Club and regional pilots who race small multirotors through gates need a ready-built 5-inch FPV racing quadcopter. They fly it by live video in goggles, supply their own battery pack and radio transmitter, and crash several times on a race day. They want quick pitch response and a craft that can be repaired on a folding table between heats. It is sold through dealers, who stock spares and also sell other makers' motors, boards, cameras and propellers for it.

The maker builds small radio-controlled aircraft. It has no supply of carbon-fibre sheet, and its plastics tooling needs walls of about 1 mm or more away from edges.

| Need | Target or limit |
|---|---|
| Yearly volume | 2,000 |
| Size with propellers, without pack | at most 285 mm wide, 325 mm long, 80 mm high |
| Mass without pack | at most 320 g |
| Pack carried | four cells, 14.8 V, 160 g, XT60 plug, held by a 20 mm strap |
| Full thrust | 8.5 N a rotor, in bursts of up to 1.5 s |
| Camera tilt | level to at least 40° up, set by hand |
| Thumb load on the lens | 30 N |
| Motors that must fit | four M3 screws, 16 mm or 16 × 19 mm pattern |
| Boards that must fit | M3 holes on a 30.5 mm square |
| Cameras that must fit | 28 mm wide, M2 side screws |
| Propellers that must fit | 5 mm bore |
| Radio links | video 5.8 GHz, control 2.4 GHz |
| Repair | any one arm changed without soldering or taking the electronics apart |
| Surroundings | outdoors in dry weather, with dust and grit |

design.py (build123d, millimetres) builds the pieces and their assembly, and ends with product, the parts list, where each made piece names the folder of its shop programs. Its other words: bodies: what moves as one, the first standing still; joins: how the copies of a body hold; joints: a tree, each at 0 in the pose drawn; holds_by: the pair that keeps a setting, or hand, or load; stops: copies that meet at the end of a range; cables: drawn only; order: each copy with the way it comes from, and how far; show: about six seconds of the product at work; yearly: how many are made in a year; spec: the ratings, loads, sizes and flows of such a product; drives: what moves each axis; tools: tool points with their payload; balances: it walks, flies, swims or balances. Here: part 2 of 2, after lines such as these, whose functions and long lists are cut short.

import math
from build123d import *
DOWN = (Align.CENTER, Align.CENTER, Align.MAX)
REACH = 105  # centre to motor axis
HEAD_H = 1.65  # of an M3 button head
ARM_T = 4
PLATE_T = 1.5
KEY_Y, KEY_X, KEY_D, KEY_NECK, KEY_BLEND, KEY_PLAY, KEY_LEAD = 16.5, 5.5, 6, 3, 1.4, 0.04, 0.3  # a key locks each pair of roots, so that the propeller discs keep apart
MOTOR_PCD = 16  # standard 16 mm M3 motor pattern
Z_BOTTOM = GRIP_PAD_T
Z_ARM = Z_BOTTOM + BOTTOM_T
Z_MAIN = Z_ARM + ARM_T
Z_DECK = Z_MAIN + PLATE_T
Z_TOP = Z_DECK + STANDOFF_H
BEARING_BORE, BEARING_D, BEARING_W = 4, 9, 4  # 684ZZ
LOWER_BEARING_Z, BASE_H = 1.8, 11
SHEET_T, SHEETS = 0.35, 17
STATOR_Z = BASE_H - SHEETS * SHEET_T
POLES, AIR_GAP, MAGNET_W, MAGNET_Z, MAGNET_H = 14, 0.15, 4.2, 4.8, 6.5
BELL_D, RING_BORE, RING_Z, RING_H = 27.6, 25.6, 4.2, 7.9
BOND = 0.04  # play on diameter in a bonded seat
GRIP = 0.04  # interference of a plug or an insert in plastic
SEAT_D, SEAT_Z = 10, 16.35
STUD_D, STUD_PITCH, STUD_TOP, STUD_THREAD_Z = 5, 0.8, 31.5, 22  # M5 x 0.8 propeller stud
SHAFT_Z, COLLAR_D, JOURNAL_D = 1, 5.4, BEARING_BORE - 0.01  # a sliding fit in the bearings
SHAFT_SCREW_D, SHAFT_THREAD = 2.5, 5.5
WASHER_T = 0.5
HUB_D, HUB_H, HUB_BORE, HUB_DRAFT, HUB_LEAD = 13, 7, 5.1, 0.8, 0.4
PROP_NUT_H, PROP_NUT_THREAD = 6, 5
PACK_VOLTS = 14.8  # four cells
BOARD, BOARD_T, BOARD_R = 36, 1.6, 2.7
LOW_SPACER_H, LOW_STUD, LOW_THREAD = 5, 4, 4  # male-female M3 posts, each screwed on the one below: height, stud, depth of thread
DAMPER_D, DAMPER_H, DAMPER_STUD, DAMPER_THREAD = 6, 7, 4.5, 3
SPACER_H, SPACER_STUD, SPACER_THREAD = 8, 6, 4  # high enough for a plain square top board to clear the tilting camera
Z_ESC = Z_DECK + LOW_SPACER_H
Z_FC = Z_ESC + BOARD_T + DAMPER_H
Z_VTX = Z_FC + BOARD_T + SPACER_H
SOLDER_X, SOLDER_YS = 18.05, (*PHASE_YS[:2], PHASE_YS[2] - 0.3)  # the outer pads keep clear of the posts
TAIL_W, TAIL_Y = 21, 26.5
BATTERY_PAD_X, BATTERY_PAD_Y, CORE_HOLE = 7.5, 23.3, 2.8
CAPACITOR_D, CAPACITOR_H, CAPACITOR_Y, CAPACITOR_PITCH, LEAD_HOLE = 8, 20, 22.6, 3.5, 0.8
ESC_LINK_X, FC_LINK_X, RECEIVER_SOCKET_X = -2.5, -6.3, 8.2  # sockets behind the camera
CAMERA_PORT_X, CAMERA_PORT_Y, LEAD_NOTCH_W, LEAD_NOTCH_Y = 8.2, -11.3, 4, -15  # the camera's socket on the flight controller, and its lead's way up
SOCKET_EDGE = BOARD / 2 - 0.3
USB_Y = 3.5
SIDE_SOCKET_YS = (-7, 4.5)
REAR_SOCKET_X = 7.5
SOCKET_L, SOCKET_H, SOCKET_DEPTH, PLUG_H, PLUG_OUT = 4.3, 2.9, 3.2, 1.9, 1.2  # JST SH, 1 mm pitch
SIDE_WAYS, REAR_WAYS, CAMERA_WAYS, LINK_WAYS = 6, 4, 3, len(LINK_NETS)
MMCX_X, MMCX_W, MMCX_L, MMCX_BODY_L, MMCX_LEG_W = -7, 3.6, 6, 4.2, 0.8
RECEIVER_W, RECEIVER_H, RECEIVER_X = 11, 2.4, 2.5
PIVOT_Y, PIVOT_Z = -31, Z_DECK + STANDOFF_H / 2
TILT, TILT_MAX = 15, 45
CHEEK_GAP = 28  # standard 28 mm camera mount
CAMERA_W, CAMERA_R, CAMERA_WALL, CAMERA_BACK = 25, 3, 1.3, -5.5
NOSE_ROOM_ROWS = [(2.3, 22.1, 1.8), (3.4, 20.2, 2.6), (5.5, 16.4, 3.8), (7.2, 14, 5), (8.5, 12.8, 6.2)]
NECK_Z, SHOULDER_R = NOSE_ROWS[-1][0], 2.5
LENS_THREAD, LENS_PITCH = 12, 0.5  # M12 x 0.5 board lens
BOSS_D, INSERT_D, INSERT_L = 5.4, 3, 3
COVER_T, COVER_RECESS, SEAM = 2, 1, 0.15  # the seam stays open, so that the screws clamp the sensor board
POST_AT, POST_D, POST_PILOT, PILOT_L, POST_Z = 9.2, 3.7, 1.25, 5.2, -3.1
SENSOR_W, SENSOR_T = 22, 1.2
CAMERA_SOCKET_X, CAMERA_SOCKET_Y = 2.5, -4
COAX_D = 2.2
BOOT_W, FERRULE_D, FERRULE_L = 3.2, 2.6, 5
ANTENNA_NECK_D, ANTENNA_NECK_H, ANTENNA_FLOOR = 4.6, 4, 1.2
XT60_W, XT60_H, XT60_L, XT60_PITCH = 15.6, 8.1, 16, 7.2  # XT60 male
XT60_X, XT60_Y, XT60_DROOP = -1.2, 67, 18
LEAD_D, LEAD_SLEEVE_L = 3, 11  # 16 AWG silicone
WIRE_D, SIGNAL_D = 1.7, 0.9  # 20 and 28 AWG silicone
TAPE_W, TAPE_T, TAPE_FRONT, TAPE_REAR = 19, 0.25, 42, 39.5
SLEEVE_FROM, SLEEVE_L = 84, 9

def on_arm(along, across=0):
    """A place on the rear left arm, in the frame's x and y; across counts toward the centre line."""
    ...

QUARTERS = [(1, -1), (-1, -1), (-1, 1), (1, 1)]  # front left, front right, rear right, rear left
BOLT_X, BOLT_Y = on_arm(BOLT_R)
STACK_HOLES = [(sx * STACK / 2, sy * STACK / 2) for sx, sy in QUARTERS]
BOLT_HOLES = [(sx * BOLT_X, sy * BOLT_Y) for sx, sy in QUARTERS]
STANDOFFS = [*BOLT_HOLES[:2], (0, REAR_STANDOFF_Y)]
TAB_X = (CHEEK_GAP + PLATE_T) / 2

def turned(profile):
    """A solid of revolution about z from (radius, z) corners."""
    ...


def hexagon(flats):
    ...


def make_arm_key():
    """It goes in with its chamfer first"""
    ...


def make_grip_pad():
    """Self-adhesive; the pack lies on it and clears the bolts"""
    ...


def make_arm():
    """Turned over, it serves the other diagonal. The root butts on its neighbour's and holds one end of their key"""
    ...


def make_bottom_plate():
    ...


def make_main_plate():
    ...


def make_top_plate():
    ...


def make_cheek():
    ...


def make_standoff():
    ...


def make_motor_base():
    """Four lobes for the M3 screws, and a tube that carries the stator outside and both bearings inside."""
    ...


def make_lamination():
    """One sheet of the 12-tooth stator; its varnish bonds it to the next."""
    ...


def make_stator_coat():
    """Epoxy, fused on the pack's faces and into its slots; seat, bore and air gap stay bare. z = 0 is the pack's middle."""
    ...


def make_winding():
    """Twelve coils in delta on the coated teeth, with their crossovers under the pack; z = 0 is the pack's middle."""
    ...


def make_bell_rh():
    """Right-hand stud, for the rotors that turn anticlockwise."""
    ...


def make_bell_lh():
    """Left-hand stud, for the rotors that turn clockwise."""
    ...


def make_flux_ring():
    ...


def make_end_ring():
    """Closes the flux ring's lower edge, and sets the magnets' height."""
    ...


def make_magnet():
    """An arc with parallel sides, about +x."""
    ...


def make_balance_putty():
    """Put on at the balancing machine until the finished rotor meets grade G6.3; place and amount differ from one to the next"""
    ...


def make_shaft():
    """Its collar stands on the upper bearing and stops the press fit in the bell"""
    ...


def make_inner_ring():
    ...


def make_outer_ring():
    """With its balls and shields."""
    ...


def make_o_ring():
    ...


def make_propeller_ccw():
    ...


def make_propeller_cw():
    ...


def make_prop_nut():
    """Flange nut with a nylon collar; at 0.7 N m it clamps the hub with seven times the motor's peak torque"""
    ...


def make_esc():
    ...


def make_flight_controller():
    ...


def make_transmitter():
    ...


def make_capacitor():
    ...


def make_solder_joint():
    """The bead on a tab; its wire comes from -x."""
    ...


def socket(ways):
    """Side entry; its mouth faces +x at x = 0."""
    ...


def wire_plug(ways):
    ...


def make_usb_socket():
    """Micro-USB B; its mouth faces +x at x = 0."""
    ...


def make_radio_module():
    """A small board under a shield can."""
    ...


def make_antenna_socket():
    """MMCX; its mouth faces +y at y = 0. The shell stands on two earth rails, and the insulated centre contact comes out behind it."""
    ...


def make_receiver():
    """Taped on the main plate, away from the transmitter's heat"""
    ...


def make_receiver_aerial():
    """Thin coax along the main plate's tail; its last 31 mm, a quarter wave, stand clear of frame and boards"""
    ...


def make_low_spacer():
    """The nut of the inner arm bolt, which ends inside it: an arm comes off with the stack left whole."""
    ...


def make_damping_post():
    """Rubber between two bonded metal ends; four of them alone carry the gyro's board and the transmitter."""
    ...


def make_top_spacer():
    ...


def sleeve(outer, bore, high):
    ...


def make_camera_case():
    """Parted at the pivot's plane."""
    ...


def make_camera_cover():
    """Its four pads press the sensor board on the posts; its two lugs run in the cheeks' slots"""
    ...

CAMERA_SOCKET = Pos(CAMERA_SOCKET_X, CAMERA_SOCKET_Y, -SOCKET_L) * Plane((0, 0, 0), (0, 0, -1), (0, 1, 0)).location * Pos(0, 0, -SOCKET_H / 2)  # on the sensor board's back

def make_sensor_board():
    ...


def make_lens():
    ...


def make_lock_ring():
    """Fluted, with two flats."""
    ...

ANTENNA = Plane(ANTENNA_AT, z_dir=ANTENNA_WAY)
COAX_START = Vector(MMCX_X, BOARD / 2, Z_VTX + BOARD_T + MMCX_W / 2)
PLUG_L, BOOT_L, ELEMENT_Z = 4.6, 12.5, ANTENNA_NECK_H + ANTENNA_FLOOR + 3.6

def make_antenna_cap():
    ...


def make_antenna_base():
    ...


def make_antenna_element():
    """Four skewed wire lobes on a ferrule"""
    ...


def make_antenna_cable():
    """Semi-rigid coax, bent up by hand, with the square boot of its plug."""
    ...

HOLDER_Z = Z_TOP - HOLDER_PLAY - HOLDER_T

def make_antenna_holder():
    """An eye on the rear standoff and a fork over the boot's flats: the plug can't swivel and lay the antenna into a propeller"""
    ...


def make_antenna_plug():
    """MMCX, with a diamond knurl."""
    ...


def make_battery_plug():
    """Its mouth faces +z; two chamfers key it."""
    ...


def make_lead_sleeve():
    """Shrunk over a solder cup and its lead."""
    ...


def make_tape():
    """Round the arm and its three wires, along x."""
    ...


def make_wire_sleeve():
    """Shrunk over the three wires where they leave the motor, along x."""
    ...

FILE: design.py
# ---------------------------------------------------------------- standard fasteners

def screw(d, length, head_d, head_h, key, point=0.12):
    """Button or pan head with a hexagon socket."""
    r = head_d / 2
    with BuildPart() as bolt:
        with BuildSketch(Plane.XZ):
            with BuildLine():
                Polyline((0.4 * r, head_h), (0, head_h), (0, -length), (0.38 * d, -length), (d / 2, point * d - length), (d / 2, 0), (r, 0), (r, 0.15 * head_h))
                ThreePointArc((r, 0.15 * head_h), (0.75 * r, 0.68 * head_h), (0.4 * r, head_h))
            make_face()
        revolve(axis=Axis.Z)
        extrude(Pos(0, 0, head_h) * hexagon(key), -0.65 * head_h, mode=Mode.SUBTRACT)
    return bolt.part


def make_insert():
    with BuildPart() as bush:
        Cylinder((INSERT_D + GRIP) / 2, INSERT_L, align=DOWN)
        Hole(1)
    return bush.part


def m3_screw(length):
    return screw(3, length, 5.7, HEAD_H, 2)


def m3_nut(collar=0):
    with BuildPart() as nut:
        extrude(hexagon(5.5), 2.4)
        add(turned([(0, 0), (2.75, 0), (3.3, 0.4), (3.3, 2), (2.75, 2.4), (0, 2.4)]), mode=Mode.INTERSECT)
        if collar:
            add(turned([(0, 2.4), (2.6, 2.4), (2.6, 1.9 + collar), (2.2, 2.4 + collar), (0, 2.4 + collar)]))
        Hole(1.5)
    return nut.part


# ---------------------------------------------------------------- places

FLIP = Rot(180, 0, 0)
ARMS = [Rot(0, 0, math.degrees(math.atan2(sy * BOLT_Y, sx * BOLT_X))) for sx, sy in QUARTERS]
MOTORS = [arm * Pos(REACH, 0, Z_MAIN) for arm in ARMS]
MOTOR_XY = [(m.position.X, m.position.Y) for m in MOTORS]
BELL_ANGLES, PROP_ANGLES = (26, 104, 10, 82), (114.5, 52, 64, 116.5)
ROTORS = [Pos(x, y, Z_MAIN) * Rot(0, 0, a) for (x, y), a in zip(MOTOR_XY, BELL_ANGLES)]
PROPS = [Pos(x, y, Z_MAIN + SEAT_Z) * Rot(0, 0, a) for (x, y), a in zip(MOTOR_XY, PROP_ANGLES)]
BEARING_ZS = (LOWER_BEARING_Z, BASE_H - BEARING_W)
CAMERA = Pos(0, PIVOT_Y, PIVOT_Z) * Rot(90 - TILT, 0, 0)
SENSOR = CAMERA * Pos(0, 0, POST_Z - SENSOR_T)
SIDES = (Rot(0, 90, 0), Rot(0, -90, 0))  # z toward +x and toward -x
XT60 = Pos(XT60_X, XT60_Y, XT60_L * math.sin(math.radians(XT60_DROOP)) + XT60_H / 2 * math.cos(math.radians(XT60_DROOP))) * Rot(-90 - XT60_DROOP, 0, 0)
ESC_TOP, FC_TOP, VTX_TOP = Z_ESC + BOARD_T, Z_FC + BOARD_T, Z_VTX + BOARD_T
SOCKETS = [*[Pos(-SOCKET_EDGE, y, FC_TOP) * Rot(0, 0, 180) for y in SIDE_SOCKET_YS], *[Pos(s * REAR_SOCKET_X, SOCKET_EDGE, FC_TOP) * Rot(0, 0, 90) for s in (1, -1)]]
FORWARD = Rot(0, 0, -90)
LINK_SOCKETS = [Pos(ESC_LINK_X, -SOCKET_EDGE, ESC_TOP) * FORWARD, Pos(FC_LINK_X, -SOCKET_EDGE, Z_FC) * FORWARD * FLIP]
LEAD_SOCKETS = [Pos(CAMERA_PORT_X, CAMERA_PORT_Y, FC_TOP) * Rot(0, 0, 90), Pos(RECEIVER_SOCKET_X, -SOCKET_EDGE, Z_FC) * FORWARD * FLIP]  # camera, receiver


def stacked(z):
    return [Pos(x, y, z) for x, y in STACK_HOLES]


if __name__ == "__main__":
    arm, cheek, standoff, tape, wire_sleeve = make_arm(), make_cheek(), make_standoff(), make_tape(), make_wire_sleeve()
    base, lamination, winding, magnet, shaft = make_motor_base(), make_lamination(), make_winding(), make_magnet(), make_shaft()
    arm_key, coat, putty = make_arm_key(), make_stator_coat(), make_balance_putty()
    bell_lh, bell_rh, flux_ring, end_ring = make_bell_lh(), make_bell_rh(), make_flux_ring(), make_end_ring()
    inner_ring, outer_ring, o_ring, washer = make_inner_ring(), make_outer_ring(), make_o_ring(), sleeve(6, 2.7, WASHER_T)
    prop_cw, prop_ccw, prop_nut = make_propeller_cw(), make_propeller_ccw(), make_prop_nut()
    m3x6, m3x7, m3x11, m3x12, nut, lock_nut = m3_screw(6), m3_screw(7), m3_screw(11), m3_screw(12), m3_nut(), m3_nut(1.6)
    shaft_screw, pivot_screw, cover_screw = screw(SHAFT_SCREW_D, 5, 4.7, 1.4, 1.5), screw(2, 4, 3.5, 1.3, 1.3), screw(1.6, 8, 3, 1.3, 0.9, 0.8)
    low_spacer, damper, top_spacer = make_low_spacer(), make_damping_post(), make_top_spacer()
    link_socket, link_plug, lead_socket, lead_plug = socket(LINK_WAYS), wire_plug(LINK_WAYS), socket(CAMERA_WAYS), wire_plug(CAMERA_WAYS)
    side_socket, rear_socket, solder, lead_sleeve, insert = socket(SIDE_WAYS), socket(REAR_WAYS), make_solder_joint(), make_lead_sleeve(), make_insert()
    assembly = Compound(children=[
        Pos(0, 0, Z_BOTTOM) * make_bottom_plate(),  # Bottom plate-1
        make_grip_pad(),  # Grip pad-1
        *[place * (Pos(0, 0, Z_ARM) if sx == sy else Pos(0, 0, Z_MAIN) * FLIP) * arm for place, (sx, sy) in zip(ARMS, QUARTERS)],  # Arm
        *[Pos(0, s * KEY_Y, Z_MAIN) * FLIP * arm_key for s in (-1, 1)],  # Arm key
        Pos(0, 0, Z_MAIN) * make_main_plate(),  # Main plate-1
        Pos(0, 0, Z_TOP) * make_top_plate(),  # Top plate-1
        *[Plane((s * TAB_X - PLATE_T / 2, PIVOT_Y, PIVOT_Z), (0, 1, 0), (1, 0, 0)).location * cheek for s in (1, -1)],  # Cheek
        *[Pos(x, y, Z_DECK) * standoff for x, y in STANDOFFS],  # Standoff
        *[Pos(x, y, Z_BOTTOM) * FLIP * m3x12 for x, y in BOLT_HOLES],  # Arm bolt
        *[Pos(x, y, Z_DECK) * lock_nut for x, y in BOLT_HOLES[2:]],  # Lock nut
        *[Pos(x, y, Z_TOP + PLATE_T) * m3x6 for x, y in STANDOFFS],  # Standoff screw
        Pos(*STANDOFFS[2], Z_MAIN) * FLIP * m3x6,  # Standoff screw-4
        *[m * base for m in MOTORS],  # Motor base
        *[m * Rot(0, 0, 45 + 90 * k) * Pos(MOTOR_PCD / 2, 0, -ARM_T) * FLIP * m3x7 for m in MOTORS for k in range(4)],  # Motor screw
        *[m * Pos(0, 0, STATOR_Z + k * SHEET_T) * lamination for m in MOTORS for k in range(SHEETS)],  # Lamination
        *[m * Pos(0, 0, (STATOR_Z + BASE_H) / 2) * coat for m in MOTORS],  # Stator coat
        *[m * Pos(0, 0, (STATOR_Z + BASE_H) / 2) * winding for m in MOTORS],  # Winding
        *[m * Pos(0, 0, z) * outer_ring for m in MOTORS for z in BEARING_ZS],  # Bearing outer ring
        *[r * Pos(0, 0, z) * inner_ring for r in ROTORS for z in BEARING_ZS],  # Bearing inner ring
        *[r * shaft for r in ROTORS],  # Shaft
        *[r * bell_lh for r in ROTORS[0::2]],  # Bell LH
        *[r * bell_rh for r in ROTORS[1::2]],  # Bell RH
        *[r * Pos(0, 0, RING_Z) * flux_ring for r in ROTORS],  # Flux ring
        *[r * Pos(0, 0, RING_Z) * end_ring for r in ROTORS],  # End ring
        *[r * Rot(0, 0, k * 360 / POLES) * Pos(0, 0, MAGNET_Z) * magnet for r in ROTORS for k in range(POLES)],  # Magnet
        *[r * putty for r in ROTORS],  # Balance putty
        *[r * Pos(0, 0, (SHAFT_Z + LOWER_BEARING_Z) / 2) * o_ring for r in ROTORS],  # O-ring
        *[r * Pos(0, 0, SHAFT_Z - WASHER_T) * washer for r in ROTORS],  # Shaft washer
        *[r * Pos(0, 0, SHAFT_Z - WASHER_T) * FLIP * shaft_screw for r in ROTORS],  # Shaft screw
        *[p * prop_cw for p in PROPS[0::2]],  # Propeller CW
        *[p * prop_ccw for p in PROPS[1::2]],  # Propeller CCW
        *[p * Pos(0, 0, HUB_H) * prop_nut for p in PROPS[0::2]],  # Prop nut LH
        *[p * Pos(0, 0, HUB_H) * prop_nut for p in PROPS[1::2]],  # Prop nut RH
        *[place * Pos(TAPE_FRONT if sy < 0 else TAPE_REAR, 0, Z_ARM) * tape for place, (_, sy) in zip(ARMS, QUARTERS)],  # Tape
        *[place * Pos(SLEEVE_FROM, 0, Z_MAIN) * wire_sleeve for place in ARMS],  # Wire sleeve
        *[p * FLIP * m3x11 for p in stacked(Z_BOTTOM)],  # Stack screw
        *[p * low_spacer for p in stacked(Z_DECK)],  # Low spacer
        Pos(0, 0, Z_ESC) * make_esc(),  # Speed controller-1
        *[p * damper for p in stacked(ESC_TOP)],  # Damping post
        Pos(0, 0, Z_FC) * make_flight_controller(),  # Flight controller-1
        *[p * top_spacer for p in stacked(FC_TOP)],  # Top spacer
        Pos(0, 0, Z_VTX) * make_transmitter(),  # Video transmitter-1
        *[p * Rot(0, 0, 30) * nut for p in stacked(VTX_TOP)],  # Stack nut
        *[Pos(sx * SOLDER_X, sy * y, ESC_TOP) * Rot(0, 0, 90 - 90 * sx) * solder for sx, sy in QUARTERS for y in SOLDER_YS],  # Solder joint
        *[Pos(s * BATTERY_PAD_X, BATTERY_PAD_Y, ESC_TOP) * Rot(0, 0, -90) * solder for s in (1, -1)],  # Solder joint
        Pos(0, CAPACITOR_Y, ESC_TOP) * make_capacitor(),  # Capacitor-1
        *[p * link_socket for p in LINK_SOCKETS],  # Link socket
        *[p * link_plug for p in LINK_SOCKETS],  # Link plug
        *[p * lead_socket for p in LEAD_SOCKETS],  # Lead socket
        *[p * lead_plug for p in LEAD_SOCKETS],  # Lead plug
        *[p * side_socket for p in SOCKETS[:2]],  # Wire socket
        *[p * rear_socket for p in SOCKETS[2:]],  # Port socket
        SOCKETS[0] * wire_plug(SIDE_WAYS),  # Harness plug-1
        Pos(BOARD / 2 + 0.5, USB_Y, FC_TOP) * make_usb_socket(),  # USB socket-1
        Pos(0, 0, VTX_TOP) * make_radio_module(),  # Radio module-1
        Pos(MMCX_X, BOARD / 2, VTX_TOP) * make_antenna_socket(),  # Antenna socket-1
        Pos(RECEIVER_X, 0, Z_DECK) * make_receiver(),  # Receiver-1
        make_receiver_aerial(),  # Receiver aerial-1
        CAMERA * make_camera_case(),  # Camera case-1
        CAMERA * make_camera_cover(),  # Camera cover-1
        SENSOR * make_sensor_board(),  # Sensor board-1
        SENSOR * CAMERA_SOCKET * lead_plug,  # Camera plug-1
        *[CAMERA * Pos(sx * POST_AT, sy * POST_AT, CAMERA_BACK - COVER_T + COVER_RECESS) * FLIP * cover_screw for sx, sy in QUARTERS],  # Cover screw
        CAMERA * make_lens(),  # Lens-1
        CAMERA * Pos(0, 0, NECK_Z) * make_lock_ring(),  # Lock ring-1
        *[CAMERA * side * Pos(0, 0, CHEEK_GAP / 2) * insert for side in SIDES],  # Insert
        *[CAMERA * side * Pos(0, 0, CHEEK_GAP / 2 + PLATE_T) * pivot_screw for side in SIDES],  # Pivot screw
        Pos(COAX_START) * Rot(-90, 0, 0) * make_antenna_plug(),  # Antenna plug-1
        make_antenna_cable(),  # Antenna cable-1
        ANTENNA.location * FLIP * sleeve(FERRULE_D, COAX_D + BOND, FERRULE_L),  # Antenna ferrule-1
        ANTENNA.location * make_antenna_base(),  # Antenna base-1
        ANTENNA.location * Pos(0, 0, ELEMENT_Z) * make_antenna_element(),  # Antenna element-1
        ANTENNA.location * Pos(0, 0, ANTENNA_NECK_H) * make_antenna_cap(),  # Antenna cap-1
        Pos(*STANDOFFS[2], HOLDER_Z) * make_antenna_holder(),  # Antenna holder-1
        XT60 * make_battery_plug(),  # Battery plug-1
        *[XT60 * Pos(s * XT60_PITCH / 2, 0, 0) * lead_sleeve for s in (1, -1)],  # Lead sleeve
    ])


# ---------------------------------------------------------------- the product

def copies(name, count, first=1):
    return [f"{name}-{first + k}" for k in range(count)]


def bought(name, finish, grams=None, **more):
    return {"bought": name, "finish": finish, **({"grams": grams} if grams else {}), **more}


def made(folder, material, finish, **more):
    return {"folder": folder, "material": material, "finish": finish, **more}


def thread(male, d, pitch, z0, z1, **more):
    return {"male": male, "d": d, "pitch": pitch, "from": [0, 0, z0], "to": [0, 0, z1], **more}


def post_threads(high, stud, deep):
    return [thread(False, 3, 0.5, 0, deep), thread(True, 3, 0.5, high, high + stud)]


ROTOR_NAMES = ["front left rotor", "front right rotor", "rear right rotor", "rear left rotor"]
SPINS = (-1, 1, -1, 1)


def handed(k, clockwise, anticlockwise):
    return f"{clockwise if SPINS[k] < 0 else anticlockwise}-{k // 2 + 1}"


def rotor_copies(k):
    single = [f"{name}-{k + 1}" for name in ("Shaft", "Flux ring", "End ring", "Balance putty", "O-ring", "Shaft washer", "Shaft screw")]
    return [handed(k, "Bell LH", "Bell RH"), handed(k, "Propeller CW", "Propeller CCW"), handed(k, "Prop nut LH", "Prop nut RH"),
            *single, *copies("Magnet", POLES, POLES * k + 1), *copies("Bearing inner ring", 2, 2 * k + 1)]


def motor_joins(k):
    base_, ring, shaft_, top = f"Motor base-{k + 1}", f"Flux ring-{k + 1}", f"Shaft-{k + 1}", handed(k, "Bell LH", "Bell RH")
    sheets = copies("Lamination", SHEETS, SHEETS * k + 1)
    return [*[[sheet, base_, "glue"] for sheet in sheets], *[[lower, upper, "glue"] for lower, upper in zip(sheets, sheets[1:])],
            [f"Stator coat-{k + 1}", sheets[-1], "glue"], [f"Winding-{k + 1}", f"Stator coat-{k + 1}", "tie"],
            *[[outer, base_, "glue"] for outer in copies("Bearing outer ring", 2, 2 * k + 1)],
            [shaft_, top, "press"], [shaft_, top, "glue"], [ring, top, "glue"], [f"End ring-{k + 1}", ring, "glue"], [f"Balance putty-{k + 1}", top, "glue"],
            *[[pole, ring, "glue"] for pole in copies("Magnet", POLES, POLES * k + 1)],
            [f"Tape-{k + 1}", f"Arm-{k + 1}", "glue"]]


def put(names, way=None, travel=30, **more):
    return {"put": [names] if isinstance(names, str) else names, **({"from": list(way), "travel": travel} if way else {}), **more}


ABOVE, BELOW = (0, 0, 1), (0, 0, -1)
AHEAD = tuple(Plane(CAMERA).z_dir)
BEHIND = tuple(-Plane(CAMERA).z_dir)


def motor_steps(k):
    n = k + 1
    bearing = lambda j: [f"Bearing outer ring-{2 * k + j}", f"Bearing inner ring-{2 * k + j}"]
    first, *sheets = copies("Lamination", SHEETS, SHEETS * k + 1)
    return [
        # the sheets are stacked on a flatted mandrel and baked; the pack is coated and wound before it meets the base
        {"group": f"stator {n}", "steps": [put(first), *[put(sheet, ABOVE, 12) for sheet in sheets], put(f"Stator coat-{n}", in_place="poured"), put(f"Winding-{n}", in_place="wound")]},
        {"group": f"rotor {n}", "steps": [put(handed(k, "Bell LH", "Bell RH")), put(f"Shaft-{n}", BELOW), put(f"Flux ring-{n}", BELOW),
                                         put(copies("Magnet", POLES, POLES * k + 1), BELOW), put(f"End ring-{n}", BELOW), put(f"Balance putty-{n}", in_place="poured")]},
        {"group": f"motor {n}", "steps": [put(f"Motor base-{n}"), put(bearing(1), BELOW), put(bearing(2), ABOVE), put(f"@stator {n}", ABOVE),
                                         put(f"@rotor {n}", ABOVE), put(f"O-ring-{n}", BELOW), put(f"Shaft washer-{n}", BELOW), put(f"Shaft screw-{n}", BELOW)]},
        put(f"@motor {n}", ABOVE), put(copies("Motor screw", 4, 4 * k + 1), BELOW)]


def cable(d, finish, points):
    """Through points on the frame, or (body, point) pairs, heading from each one's predecessor to its successor."""
    points = [p if isinstance(p[0], str) else ("frame", p) for p in (q if isinstance(q, tuple) else tuple(q) for q in points)]
    at = [Vector(p) for _, p in points]
    ways = [(at[k] - at[max(k - 1, 0)]).normalized() if k == len(at) - 1 else (at[1] - at[0]).normalized() if k == 0 else
            ((at[k] - at[k - 1]).normalized() + (at[k + 1] - at[k]).normalized()).normalized() for k in range(len(at))]
    return {"d": d, "finish": finish, "through": [[body, [round(v, 2) for v in p], [round(v, 3) for v in way]] for (body, _), p, way in zip(points, at, ways)]}

# x, y and height over the main plate of the left motors' wires between tab and tape; the first of each three ends on the tab next to the post
OVER_BOARD = [[(15, 10.7, 8.5), (12.4, 12.1, 9), (11, 15.2, 9)], [(13.4, 7.2, 8.9), (9.6, 11, 9)], [(12.6, 3.2, 9), (8.1, 8.6, 9)]]
TO_REAR_ARM = [[(11.8, 19.3, 9.2), (14.6, 24.4, 6.1), (20.1, 27.5, 2.6)], [(9.7, 18.4, 9.4), (13.2, 25.4, 6.9), (18.9, 29.1, 2.6)],
               [(8.3, 16.1, 10.9), (10.5, 22.2, 10.3), (12.2, 27.3, 6.8), (17.6, 30.9, 2.4)]]
TO_FRONT_ARM = [[(12, 19.9, 6.7), (13.6, 22.2, 4.8), (16.8, 26.2, 2), (22.5, 28.4, 1)], [(10, 17.5, 9.7), (14.2, 23.4, 6.4), (16.7, 26.2, 4.9), (23.2, 30.7, 1.2)],
                [(9.5, 20.2, 6.5), (12.6, 23.8, 1.9), (15.5, 27.1, 1.3), (18.9, 29.7, 1.1)]]


def motor_wire(sx, sy, k):
    across, tape_ = (k - 1) * (WIRE_D + 0.1), TAPE_FRONT if sy < 0 else TAPE_REAR
    along = [(tape_, 1.3), (tape_ + 3, 1), (tape_ + TAPE_W, 1), (SLEEVE_FROM - 8, 1), (SLEEVE_FROM, 1.2), (SLEEVE_FROM + SLEEVE_L - 2, 1.2), (SLEEVE_FROM + SLEEVE_L, 1.3)]
    points = [(SOLDER_X - 0.6, SOLDER_YS[2 - k], ESC_TOP + 1.3), *[(x, y, Z_DECK + z) for x, y, z in OVER_BOARD[k] + (TO_FRONT_ARM if sy < 0 else TO_REAR_ARM)[k]],
              *[(*on_arm(u, across), Z_MAIN + z) for u, z in along], (*on_arm(REACH - 8.2, across), Z_MAIN + 3.4)]
    return cable(WIRE_D, "black rubber", [(sx * x, sy * y, z) for x, y, z in points])


def battery_lead(side, finish):
    cup = [(XT60 * Pos(side * XT60_PITCH / 2, 0, z)).position for z in (-LEAD_SLEEVE_L, 1)]
    return cable(LEAD_D, finish, [(side * BATTERY_PAD_X, BATTERY_PAD_Y, ESC_TOP + 1.6), (side * (BATTERY_PAD_X - 0.4), TAIL_Y + 2, ESC_TOP + 1.5), (side * 4.8 - 0.5, 41, ESC_TOP - 1.5), *cup])


SIGNALS = ((-1, "#cc3520 plastic"), (0, "black rubber"), (1, "#e6c822 plastic"))
VTX_PADS_AT, PAD_PITCH = (-6.5, 1), 1.6
SIDE_LOOP = [(0.8, 0, 0), (1.6, 0, 0.1), (3.5, 0.3, 1), (4.3, 1, 3.1), (3.2, 2.1, 5.2), (0, 3.5, 5.7), (-4, 5.6, 5.4)]  # out from the board's edge, aft and up


def transmitter_wire(k, finish):
    y, z = SIDE_SOCKET_YS[0] - 1.5 + k, FC_TOP + SOCKET_H / 2
    return cable(SIGNAL_D, finish, [*[(-BOARD / 2 - out, y + aft, z + up) for out, aft, up in SIDE_LOOP],
                                    (-10, VTX_PADS_AT[1] - 1.5 + 1.3 * k, Z_VTX - 1.3), (VTX_PADS_AT[0], VTX_PADS_AT[1] + PAD_PITCH * k, Z_VTX - 0.45)])


def camera_wire(k, finish):
    """Up through the flight controller's notch, and round a loop under the transmitter, which pays out as the camera tilts."""
    x, out = CAMERA_SOCKET_X - k, [("camera", tuple((SENSOR * CAMERA_SOCKET * Pos(along, k, SOCKET_H / 2)).position)) for along in (0, PLUG_OUT)]
    rise = [(x, y, Z_FC + z) for y, z in ((-19.2, -3.6), (-16.4, -1), (-16.2, 2), (-13.3, 5), (-2, 5.2))]
    loop = [(7.8 + (5.4 + k) * math.cos(math.radians(a)), 1 + (5.4 + k) * math.sin(math.radians(a)), Z_FC + z) for a, z in ((150, 5.2), (90, 5.4), (30, 5.6), (-30, 5.4))]
    home = [(CAMERA_PORT_X + k, CAMERA_PORT_Y + along, FC_TOP + SOCKET_H / 2) for along in (PLUG_OUT + 1, 0)]
    return cable(SIGNAL_D, finish, [*out, *rise, *loop, *home])


def receiver_wire(k, finish):
    """Down behind the camera, and aft under the speed controller."""
    x, top, low, mouth = RECEIVER_SOCKET_X + k, Z_FC - SOCKET_H / 2, Z_DECK + 1, -SOCKET_EDGE - PLUG_OUT
    return cable(SIGNAL_D, finish, [(x, -SOCKET_EDGE, top), (x, mouth, top), (x - 0.3, mouth - 2.9, top - 2.9), (x - 1, mouth - 2.9, low + 2.9), (x - 1.5, mouth, low),
                                    (RECEIVER_X + 3 + PAD_PITCH * k, -RECEIVER_W / 2 - 3, low), (RECEIVER_X + 3 + PAD_PITCH * k, -RECEIVER_W / 2, low)])


def link_wire(k):
    """A slack half turn, so that no vibration passes the damping posts."""
    low, top = (Vector(x + k - (LINK_WAYS - 1) / 2, -SOCKET_EDGE, z) for x, z in ((ESC_LINK_X, ESC_TOP + SOCKET_H / 2), (FC_LINK_X, Z_FC - SOCKET_H / 2)))
    middle, out = (low + top) / 2, Vector(0, -1, 0)
    turn = [middle + out * PLUG_OUT + (low - middle) * math.cos(math.radians(a)) + out * (low - middle).length * math.sin(math.radians(a)) for a in range(0, 181, 45)]
    return cable(SIGNAL_D, SIGNALS[min(k, 2)][1], [low, *turn, top])


CARBON, RED, BLACK, NYLON = ("phenolic laminate", "#262724 plastic"), "#b8382a anodised aluminium", "#1c1c1c plastic", "#e4dfc8 plastic"
SMOKE = "#646a52 plastic"
CAMERA_COPIES = ["Camera case-1", "Camera cover-1", "Sensor board-1", "Camera plug-1", "Lens-1", "Lock ring-1", *copies("Cover screw", 4), *copies("Insert", 2), *copies("Pivot screw", 2)]

product = {
    "name": "5-inch FPV racing quadcopter",
    "yearly": 2000,
    "pieces": {
        "Bottom plate": made("bottom_plate", *CARBON),
        "Arm": made("arm", *CARBON),
        "Arm key": made("arm_key", *CARBON),
        "Main plate": made("main_plate", *CARBON),
        "Top plate": made("top_plate", *CARBON),
        "Cheek": made("cheek", *CARBON),
        "Grip pad": made("grip_pad", "rubber CR", "black rubber"),
        "Standoff": made("standoff", "aluminium 6061-T6", "#202020 anodised aluminium"),
        "Motor base": made("motor_base", "aluminium 6061-T6", RED),
        "Lamination": made("lamination", "electrical steel M270-35A", "steel"),
        "Shaft": made("shaft", "stainless steel 420", "steel"),
        "Bell LH": made("bell_lh", "aluminium 7075-T6", RED),
        "Bell RH": made("bell_rh", "aluminium 7075-T6", RED),
        "Flux ring": made("flux_ring", "mild steel S235", "#3a3c3a paint"),
        "End ring": made("end_ring", "aluminium 6061-T6", RED),
        "Propeller CW": made("propeller_cw", "PC", SMOKE),
        "Propeller CCW": made("propeller_ccw", "PC", SMOKE),
        "Speed controller": made("speed_controller", "FR4", BLACK),
        "Flight controller": made("flight_controller", "FR4", BLACK),
        "Video transmitter": made("video_transmitter", "FR4", BLACK),
        "Camera case": made("camera_case", "ABS", "#5a2a72 plastic", threads=[thread(False, LENS_THREAD, LENS_PITCH, NOSE_ROOM_ROWS[-1][0], NECK_Z)]),
        "Camera cover": made("camera_cover", "ABS", "#5a2a72 plastic"),
        "Antenna base": made("antenna_base", "ABS", BLACK),
        "Antenna cap": made("antenna_cap", "ABS", BLACK),
        "Antenna holder": made("antenna_holder", "PA6", BLACK),
        "Arm bolt": bought("ISO7380 M3x12", "steel"),
        "Lock nut": bought("ISO10511 M3", "zinc steel"),
        "Standoff screw": bought("ISO7380 M3x6", "steel"),
        "Motor screw": bought("button head motor screw M3 x 7 with thread lock patch", "blackened steel", material="steel", threads=[thread(True, 3, 0.5, 0, -7)]),
        "Stack screw": bought("button head screw M3 x 11 with thread lock patch", "blackened steel", material="steel", threads=[thread(True, 3, 0.5, 0, -11)]),
        "Stack nut": bought("ISO4032 M3", BLACK, material="PA6"),  # nylon, which grips its thread; it holds only the top board
        "Shaft screw": bought("ISO7380 M2.5x5", "blackened steel"),
        "Shaft washer": bought("ISO7089 M2.5", "brass"),
        "O-ring": bought("ORING 4x1", "black rubber"),
        "Bearing outer ring": bought("BEARING 684", "steel"),
        "Bearing inner ring": bought("BEARING 684", "steel"),
        "Insert": bought("INSERT M2x3", "brass"),
        "Cover screw": bought("TAPPING 1.6x8", "blackened steel"),
        "Pivot screw": bought("button head screw M2 x 4 with thread lock patch", "stainless steel", material="steel", threads=[thread(True, 2, 0.4, 0, -4)]),
        "Prop nut LH": bought("nylon-insert flange lock nut M5, left hand", "#1c1c1c paint", material="aluminium", threads=[thread(False, STUD_D, STUD_PITCH, 0, PROP_NUT_THREAD, left=True)]),
        "Prop nut RH": bought("nylon-insert flange lock nut M5", "#1c1c1c paint", material="aluminium", threads=[thread(False, STUD_D, STUD_PITCH, 0, PROP_NUT_THREAD)]),
        "Winding": bought("enamelled copper wire 0.5 mm, wound for a 14.8 V 2300 rpm/V 30 A brushless motor", "copper", 4.6, material="copper"),
        "Stator coat": bought("insulating epoxy resin coat, class F", "#4c7a2c plastic", material="resin"),
        "Balance putty": bought("epoxy resin balancing putty", "#2c5aa0 plastic", material="resin"),
        "Magnet": bought("arc magnet N52H 4.2 x 6.5 x 1.6", "chrome", 0.35, material="NdFeB"),
        "Low spacer": bought("male-female hexagon spacer M3 x 5", "#1c1c1c paint", material="aluminium", threads=post_threads(LOW_SPACER_H, LOW_STUD, LOW_THREAD)),
        "Damping post": bought("male-female anti-vibration post M3, 6 x 7, 30 Shore A", "black rubber", material="rubber", threads=post_threads(DAMPER_H, DAMPER_STUD, DAMPER_THREAD)),
        "Top spacer": bought("male-female hexagon spacer M3 x 8", BLACK, material="PA6", threads=post_threads(SPACER_H, SPACER_STUD, SPACER_THREAD)),
        "Tape": bought("cloth tape 19 mm", "#2a2a2a fabric", material="fabric"),
        "Wire sleeve": bought("heat-shrink sleeve 5 mm", "black rubber", material="rubber"),
        "Lead sleeve": bought("heat-shrink sleeve 6 mm", "black rubber", material="rubber"),
        "Solder joint": bought("solder Sn99Cu", "chrome", 0.08, material="tin"),
        "Capacitor": bought("low-ESR electrolytic capacitor 470 uF 35 V, 8 x 20", "#23262e plastic", 1.7),
        "Link socket": bought("socket JST SM07B-SRSS-TB", NYLON, 0.15),
        "Link plug": bought("plug JST SHR-07V-S", "white plastic", 0.1),
        "Lead socket": bought("socket JST SM03B-SRSS-TB", NYLON, 0.1),
        "Lead plug": bought("plug JST SHR-03V-S", "white plastic", 0.05),
        "Wire socket": bought("socket JST SM06B-SRSS-TB", NYLON, 0.15),
        "Port socket": bought("socket JST SM04B-SRSS-TB", NYLON, 0.1),
        "Camera plug": bought("plug JST SHR-03V-S", "white plastic", 0.05),
        "Harness plug": bought("plug JST SHR-06V-S", "white plastic", 0.1),
        "USB socket": bought("micro-USB B socket", "chrome", 0.3),
        "Radio module": bought("shielded 5.8 GHz 600 mW video transmitter module, 5 V", "nickel silver", 3),
        "Antenna socket": bought("MMCX socket 50 ohm", "brass", material="brass"),
        "Receiver": bought("2.4 GHz radio receiver, 5 V", BLACK, 0.6),
        "Receiver aerial": bought("2.4 GHz whisker aerial on 1.13 mm coaxial wire", BLACK, 0.2, material="copper", flexible=True),
        "Sensor board": bought("CMOS camera board 1/3 inch, 5 V", "dark green plastic", 2),
        "Lens": bought("board lens 2.8 mm M12 x 0.5", "#141414 plastic", 4, threads=[thread(True, LENS_THREAD, LENS_PITCH, 3.5, 15.6)]),
        "Lock ring": bought("lens lock ring M12 x 0.5", BLACK, 0.3, threads=[thread(False, LENS_THREAD, LENS_PITCH, 0, 2.6)]),
        "Antenna plug": bought("MMCX plug 50 ohm", "brass", 0.5, material="brass"),
        "Antenna cable": bought("semi-rigid coaxial cable RG405 with boot", BLACK, 1.6, material="copper"),
        "Antenna element": bought("5.8 GHz RHCP four-lobe element", "copper", 0.4, material="copper"),
        "Antenna ferrule": bought("tinned ferrule 2.2 x 5", "dark grey paint", material="brass"),
        "Battery plug": bought("XT60 male plug 60 A", "#e2b455 plastic", 3.5),
    },
    "bodies": {"frame": ["Bottom plate-1"], **{name: rotor_copies(k) for k, name in enumerate(ROTOR_NAMES)}, "camera": CAMERA_COPIES},
    "joins": [
        *[join for k in range(4) for join in motor_joins(k)],
        *[[bead, "Speed controller-1", "solder"] for bead in copies("Solder joint", 14)],
        ["Capacitor-1", "Speed controller-1", "solder"],  # its can also stands in a dab of silicone
        ["Link socket-1", "Speed controller-1", "solder"],
        *[[part, "Flight controller-1", "solder"] for part in ("Link socket-2", "USB socket-1", *copies("Lead socket", 2), *copies("Wire socket", 2), *copies("Port socket", 2))],
        ["Harness plug-1", "Wire socket-1", "press"], ["Camera plug-1", "Sensor board-1", "press"],  # these and the next are friction locks that a finger undoes
        *[[f"{lead} plug-{n}", f"{lead} socket-{n}", "press"] for lead in ("Link", "Lead") for n in (1, 2)],
        ["Radio module-1", "Video transmitter-1", "solder"], ["Antenna socket-1", "Video transmitter-1", "solder"],
        ["Receiver-1", "Main plate-1", "glue"],  # on insulating double-sided tape
        ["Receiver aerial-1", "Receiver-1", "solder"], ["Receiver aerial-1", "Main plate-1", "glue"], ["Grip pad-1", "Bottom plate-1", "glue"],
        *[[bush, "Camera case-1", "press"] for bush in copies("Insert", 2)],  # knurled, and melted in
        ["Antenna plug-1", "Antenna socket-1", "press"],  # the snap ring of an MMCX pair
        ["Antenna cable-1", "Antenna plug-1", "solder"], ["Antenna ferrule-1", "Antenna cable-1", "solder"], ["Antenna base-1", "Antenna cable-1", "glue"],
        ["Antenna element-1", "Antenna cable-1", "solder"], ["Antenna cap-1", "Antenna base-1", "glue"],
    ],
    "joints": [
        *[{"name": name, "type": "hinge", "on": "frame", "moves": name, "at": [x, y, Z_MAIN + BASE_H / 2], "axis": [0, 0, spin]} for name, (x, y), spin in zip(ROTOR_NAMES, MOTOR_XY, SPINS)],
        {"name": "camera tilt", "type": "hinge", "on": "frame", "moves": "camera", "at": [0, PIVOT_Y, PIVOT_Z], "axis": [-1, 0, 0], "range": [-TILT, TILT_MAX - TILT],
         "holds_by": ["Pivot screw-1", "Cheek-1"]},
    ],
    "stops": [{"joint": "camera tilt", "at": at, "between": ["Camera cover-1", "Cheek-1"]} for at in (-TILT, TILT_MAX - TILT)],
    # 2300 rpm/V gives 4.15 mN m an ampere: 30 A rated, 40 A peak; 28,000 rpm under the propeller
    "drives": [{"joint": name, "by": [f"Winding-{k + 1}", f"Magnet-{POLES * k + 1}"], "rated": 0.12, "peak": 0.17, "speed": 168000} for k, name in enumerate(ROTOR_NAMES)],
    "tools": [{"on": "Grip pad-1", "at": [0, 0, 0], "payload_kg": 0.16}],  # the pilot's four-cell pack, strapped underneath
    "balances": True,
    # Rails
    #   pack 14.8 V (16.8 V full): XT60 plug, two 16 AWG leads, speed controller with capacitor and surge clamp. Two shunts there measure all of its current,
    #     and the flight controller takes the throttle back by it: the motors' 120 A for 2 s or 160 A for 1 s (the leads warm by 85 K), then the plug's 60 A lasting
    #     by the link harness to the flight controller, 1 A. There is no switch or fuse: the plug isolates, and the flight controller warns of a low pack
    #   12 V, 0.1 A: regulator on the speed controller, for its gate drivers; 3.3 V, 2 x 25 mA: two more, for its processors and the current amplifier
    #   5 V, 2 A: step-down on the flight controller, for the camera, receiver and transmitter; 3.3 V, 0.3 A from it or from USB, through a diode each, for the processor, gyro and overlay chip
    # Loads
    #   each motor: one 40 A channel of the speed controller, three 20 AWG wires; no brake or encoder, the phases' back-EMF is sensed
    #   speed controller: seven wires with a plug at each end, for supply, current signal and four throttles
    #   camera: three wires with a plug at each end, to the socket on the flight controller's front left; its video passes the overlay chip and leaves by the front right socket
    #   transmitter: three wires from that socket; antenna on its MMCX socket
    #   receiver: three wires and a plug to the socket under the flight controller's front edge; the pilot's arming switch, or loss of the link, stops all four motors
    "cables": [
        *[motor_wire(sx, sy, k) for sx, sy in QUARTERS for k in range(3)],
        battery_lead(-1, "#cc3520 plastic"), battery_lead(1, "black rubber"),
        *[wire(k, finish) for wire in (transmitter_wire, camera_wire, receiver_wire) for k, finish in SIGNALS],
        *[link_wire(k) for k in range(LINK_WAYS)],
    ],
    "order": [
        # the bolts stand up through the bottom plate and guide the arms
        put("Bottom plate-1"), put([*copies("Arm bolt", 4), *copies("Stack screw", 4)], BELOW), *[put(name, ABOVE) for name in copies("Arm", 4)], put(copies("Arm key", 2), ABOVE),
        put("Main plate-1", ABOVE), put(copies("Lock nut", 2), ABOVE), put(copies("Low spacer", 4), ABOVE), put("Standoff screw-4", BELOW), put(copies("Standoff", 3), ABOVE),
        *[step for k in range(4) for step in motor_steps(k)], put(copies("Wire sleeve", 4), in_place="threaded"),
        {"group": "receiver", "steps": [put("Receiver-1"), put("Receiver aerial-1", (0, 1, 0))]}, put("@receiver", ABOVE, 35),
        {"group": "speed controller", "steps": [put("Speed controller-1"), put("Link socket-1", ABOVE)]},
        put("@speed controller", ABOVE, 35), put(copies("Solder joint", 14), ABOVE, 25),
        put("Battery plug-1", (0, 1, 0)), put(copies("Lead sleeve", 2), in_place="threaded"), put("Capacitor-1", ABOVE), put(copies("Damping post", 4), ABOVE),
        {"group": "flight controller", "steps": [put("Flight controller-1"), put(["Link socket-2", "Lead socket-2"], BELOW),
                                                 put(["USB socket-1", "Lead socket-1", *copies("Wire socket", 2), *copies("Port socket", 2)], ABOVE)]},
        put("@flight controller", ABOVE), put(copies("Top spacer", 4), ABOVE), put([*copies("Link plug", 2), "Lead plug-2"], (0, -1, 0), 8),
        {"group": "camera", "steps": [put("Camera case-1"), put("Insert-1", (1, 0, 0)), put("Insert-2", (-1, 0, 0)), put("Sensor board-1", BEHIND), put("Camera cover-1", BEHIND),
                                      put(copies("Cover screw", 4), BEHIND), put("Camera plug-1", BEHIND), put("Lock ring-1", AHEAD), put("Lens-1", AHEAD),
                                      put("Cheek-1", (1, 0, 0)), put("Cheek-2", (-1, 0, 0)), put("Pivot screw-1", (1, 0, 0)), put("Pivot screw-2", (-1, 0, 0))]},
        put("@camera", ABOVE, 40), put("Lead plug-1", path=[[0, 4, 0], [0, 0, 20]]),
        {"group": "transmitter", "steps": [put("Video transmitter-1"), put(["Radio module-1", "Antenna socket-1"], ABOVE)]},
        put("@transmitter", ABOVE), put(copies("Stack nut", 4), ABOVE), put("Harness plug-1", (-1, 0, 0), 8),
        {"group": "antenna", "steps": [put("Antenna cable-1"), put("Antenna plug-1", (0, -1, 0)), put("Antenna ferrule-1", tuple(ANTENNA.z_dir)), put("Antenna base-1", tuple(ANTENNA.z_dir)),
                                       put("Antenna element-1", tuple(ANTENNA.z_dir)), put("Antenna cap-1", tuple(ANTENNA.z_dir))]},
        put("@antenna", (0, 1, 0)), put("Antenna holder-1", ABOVE), put("Top plate-1", ABOVE), put(copies("Standoff screw", 3), ABOVE),
        put(copies("Tape", 4), in_place="wound"), put("Grip pad-1", BELOW),
        put([*copies("Propeller CW", 2), *copies("Propeller CCW", 2)], ABOVE), put([*copies("Prop nut LH", 2), *copies("Prop nut RH", 2)], ABOVE),
    ],
    "show": [
        {"move": {"camera tilt": -TILT}, "seconds": 0.6},
        {"move": {"camera tilt": TILT_MAX - TILT}, "seconds": 1},
        {"move": {"camera tilt": 15, **{name: 360 for name in ROTOR_NAMES}}, "seconds": 1.2},
        {"move": {name: 1800 for name in ROTOR_NAMES}, "seconds": 1.8, "steady": True},
        {"move": {name: 3240 + 360 * spin for name, spin in zip(ROTOR_NAMES, SPINS)}, "seconds": 1.6, "steady": True},
    ],
    "spec": {
        "grams": 285,
        "volts": PACK_VOLTS,
        "loads": [{"on": handed(k, "Bell LH", "Bell RH"), "newtons": 8.5, "way": [0, 0, 1], "at": [x, y, Z_MAIN + SEAT_Z]} for k, (x, y) in enumerate(MOTOR_XY)]  # full thrust
        + [{"joint": "camera tilt", "newtons": 30}],  # a thumb on the lens
    },
}
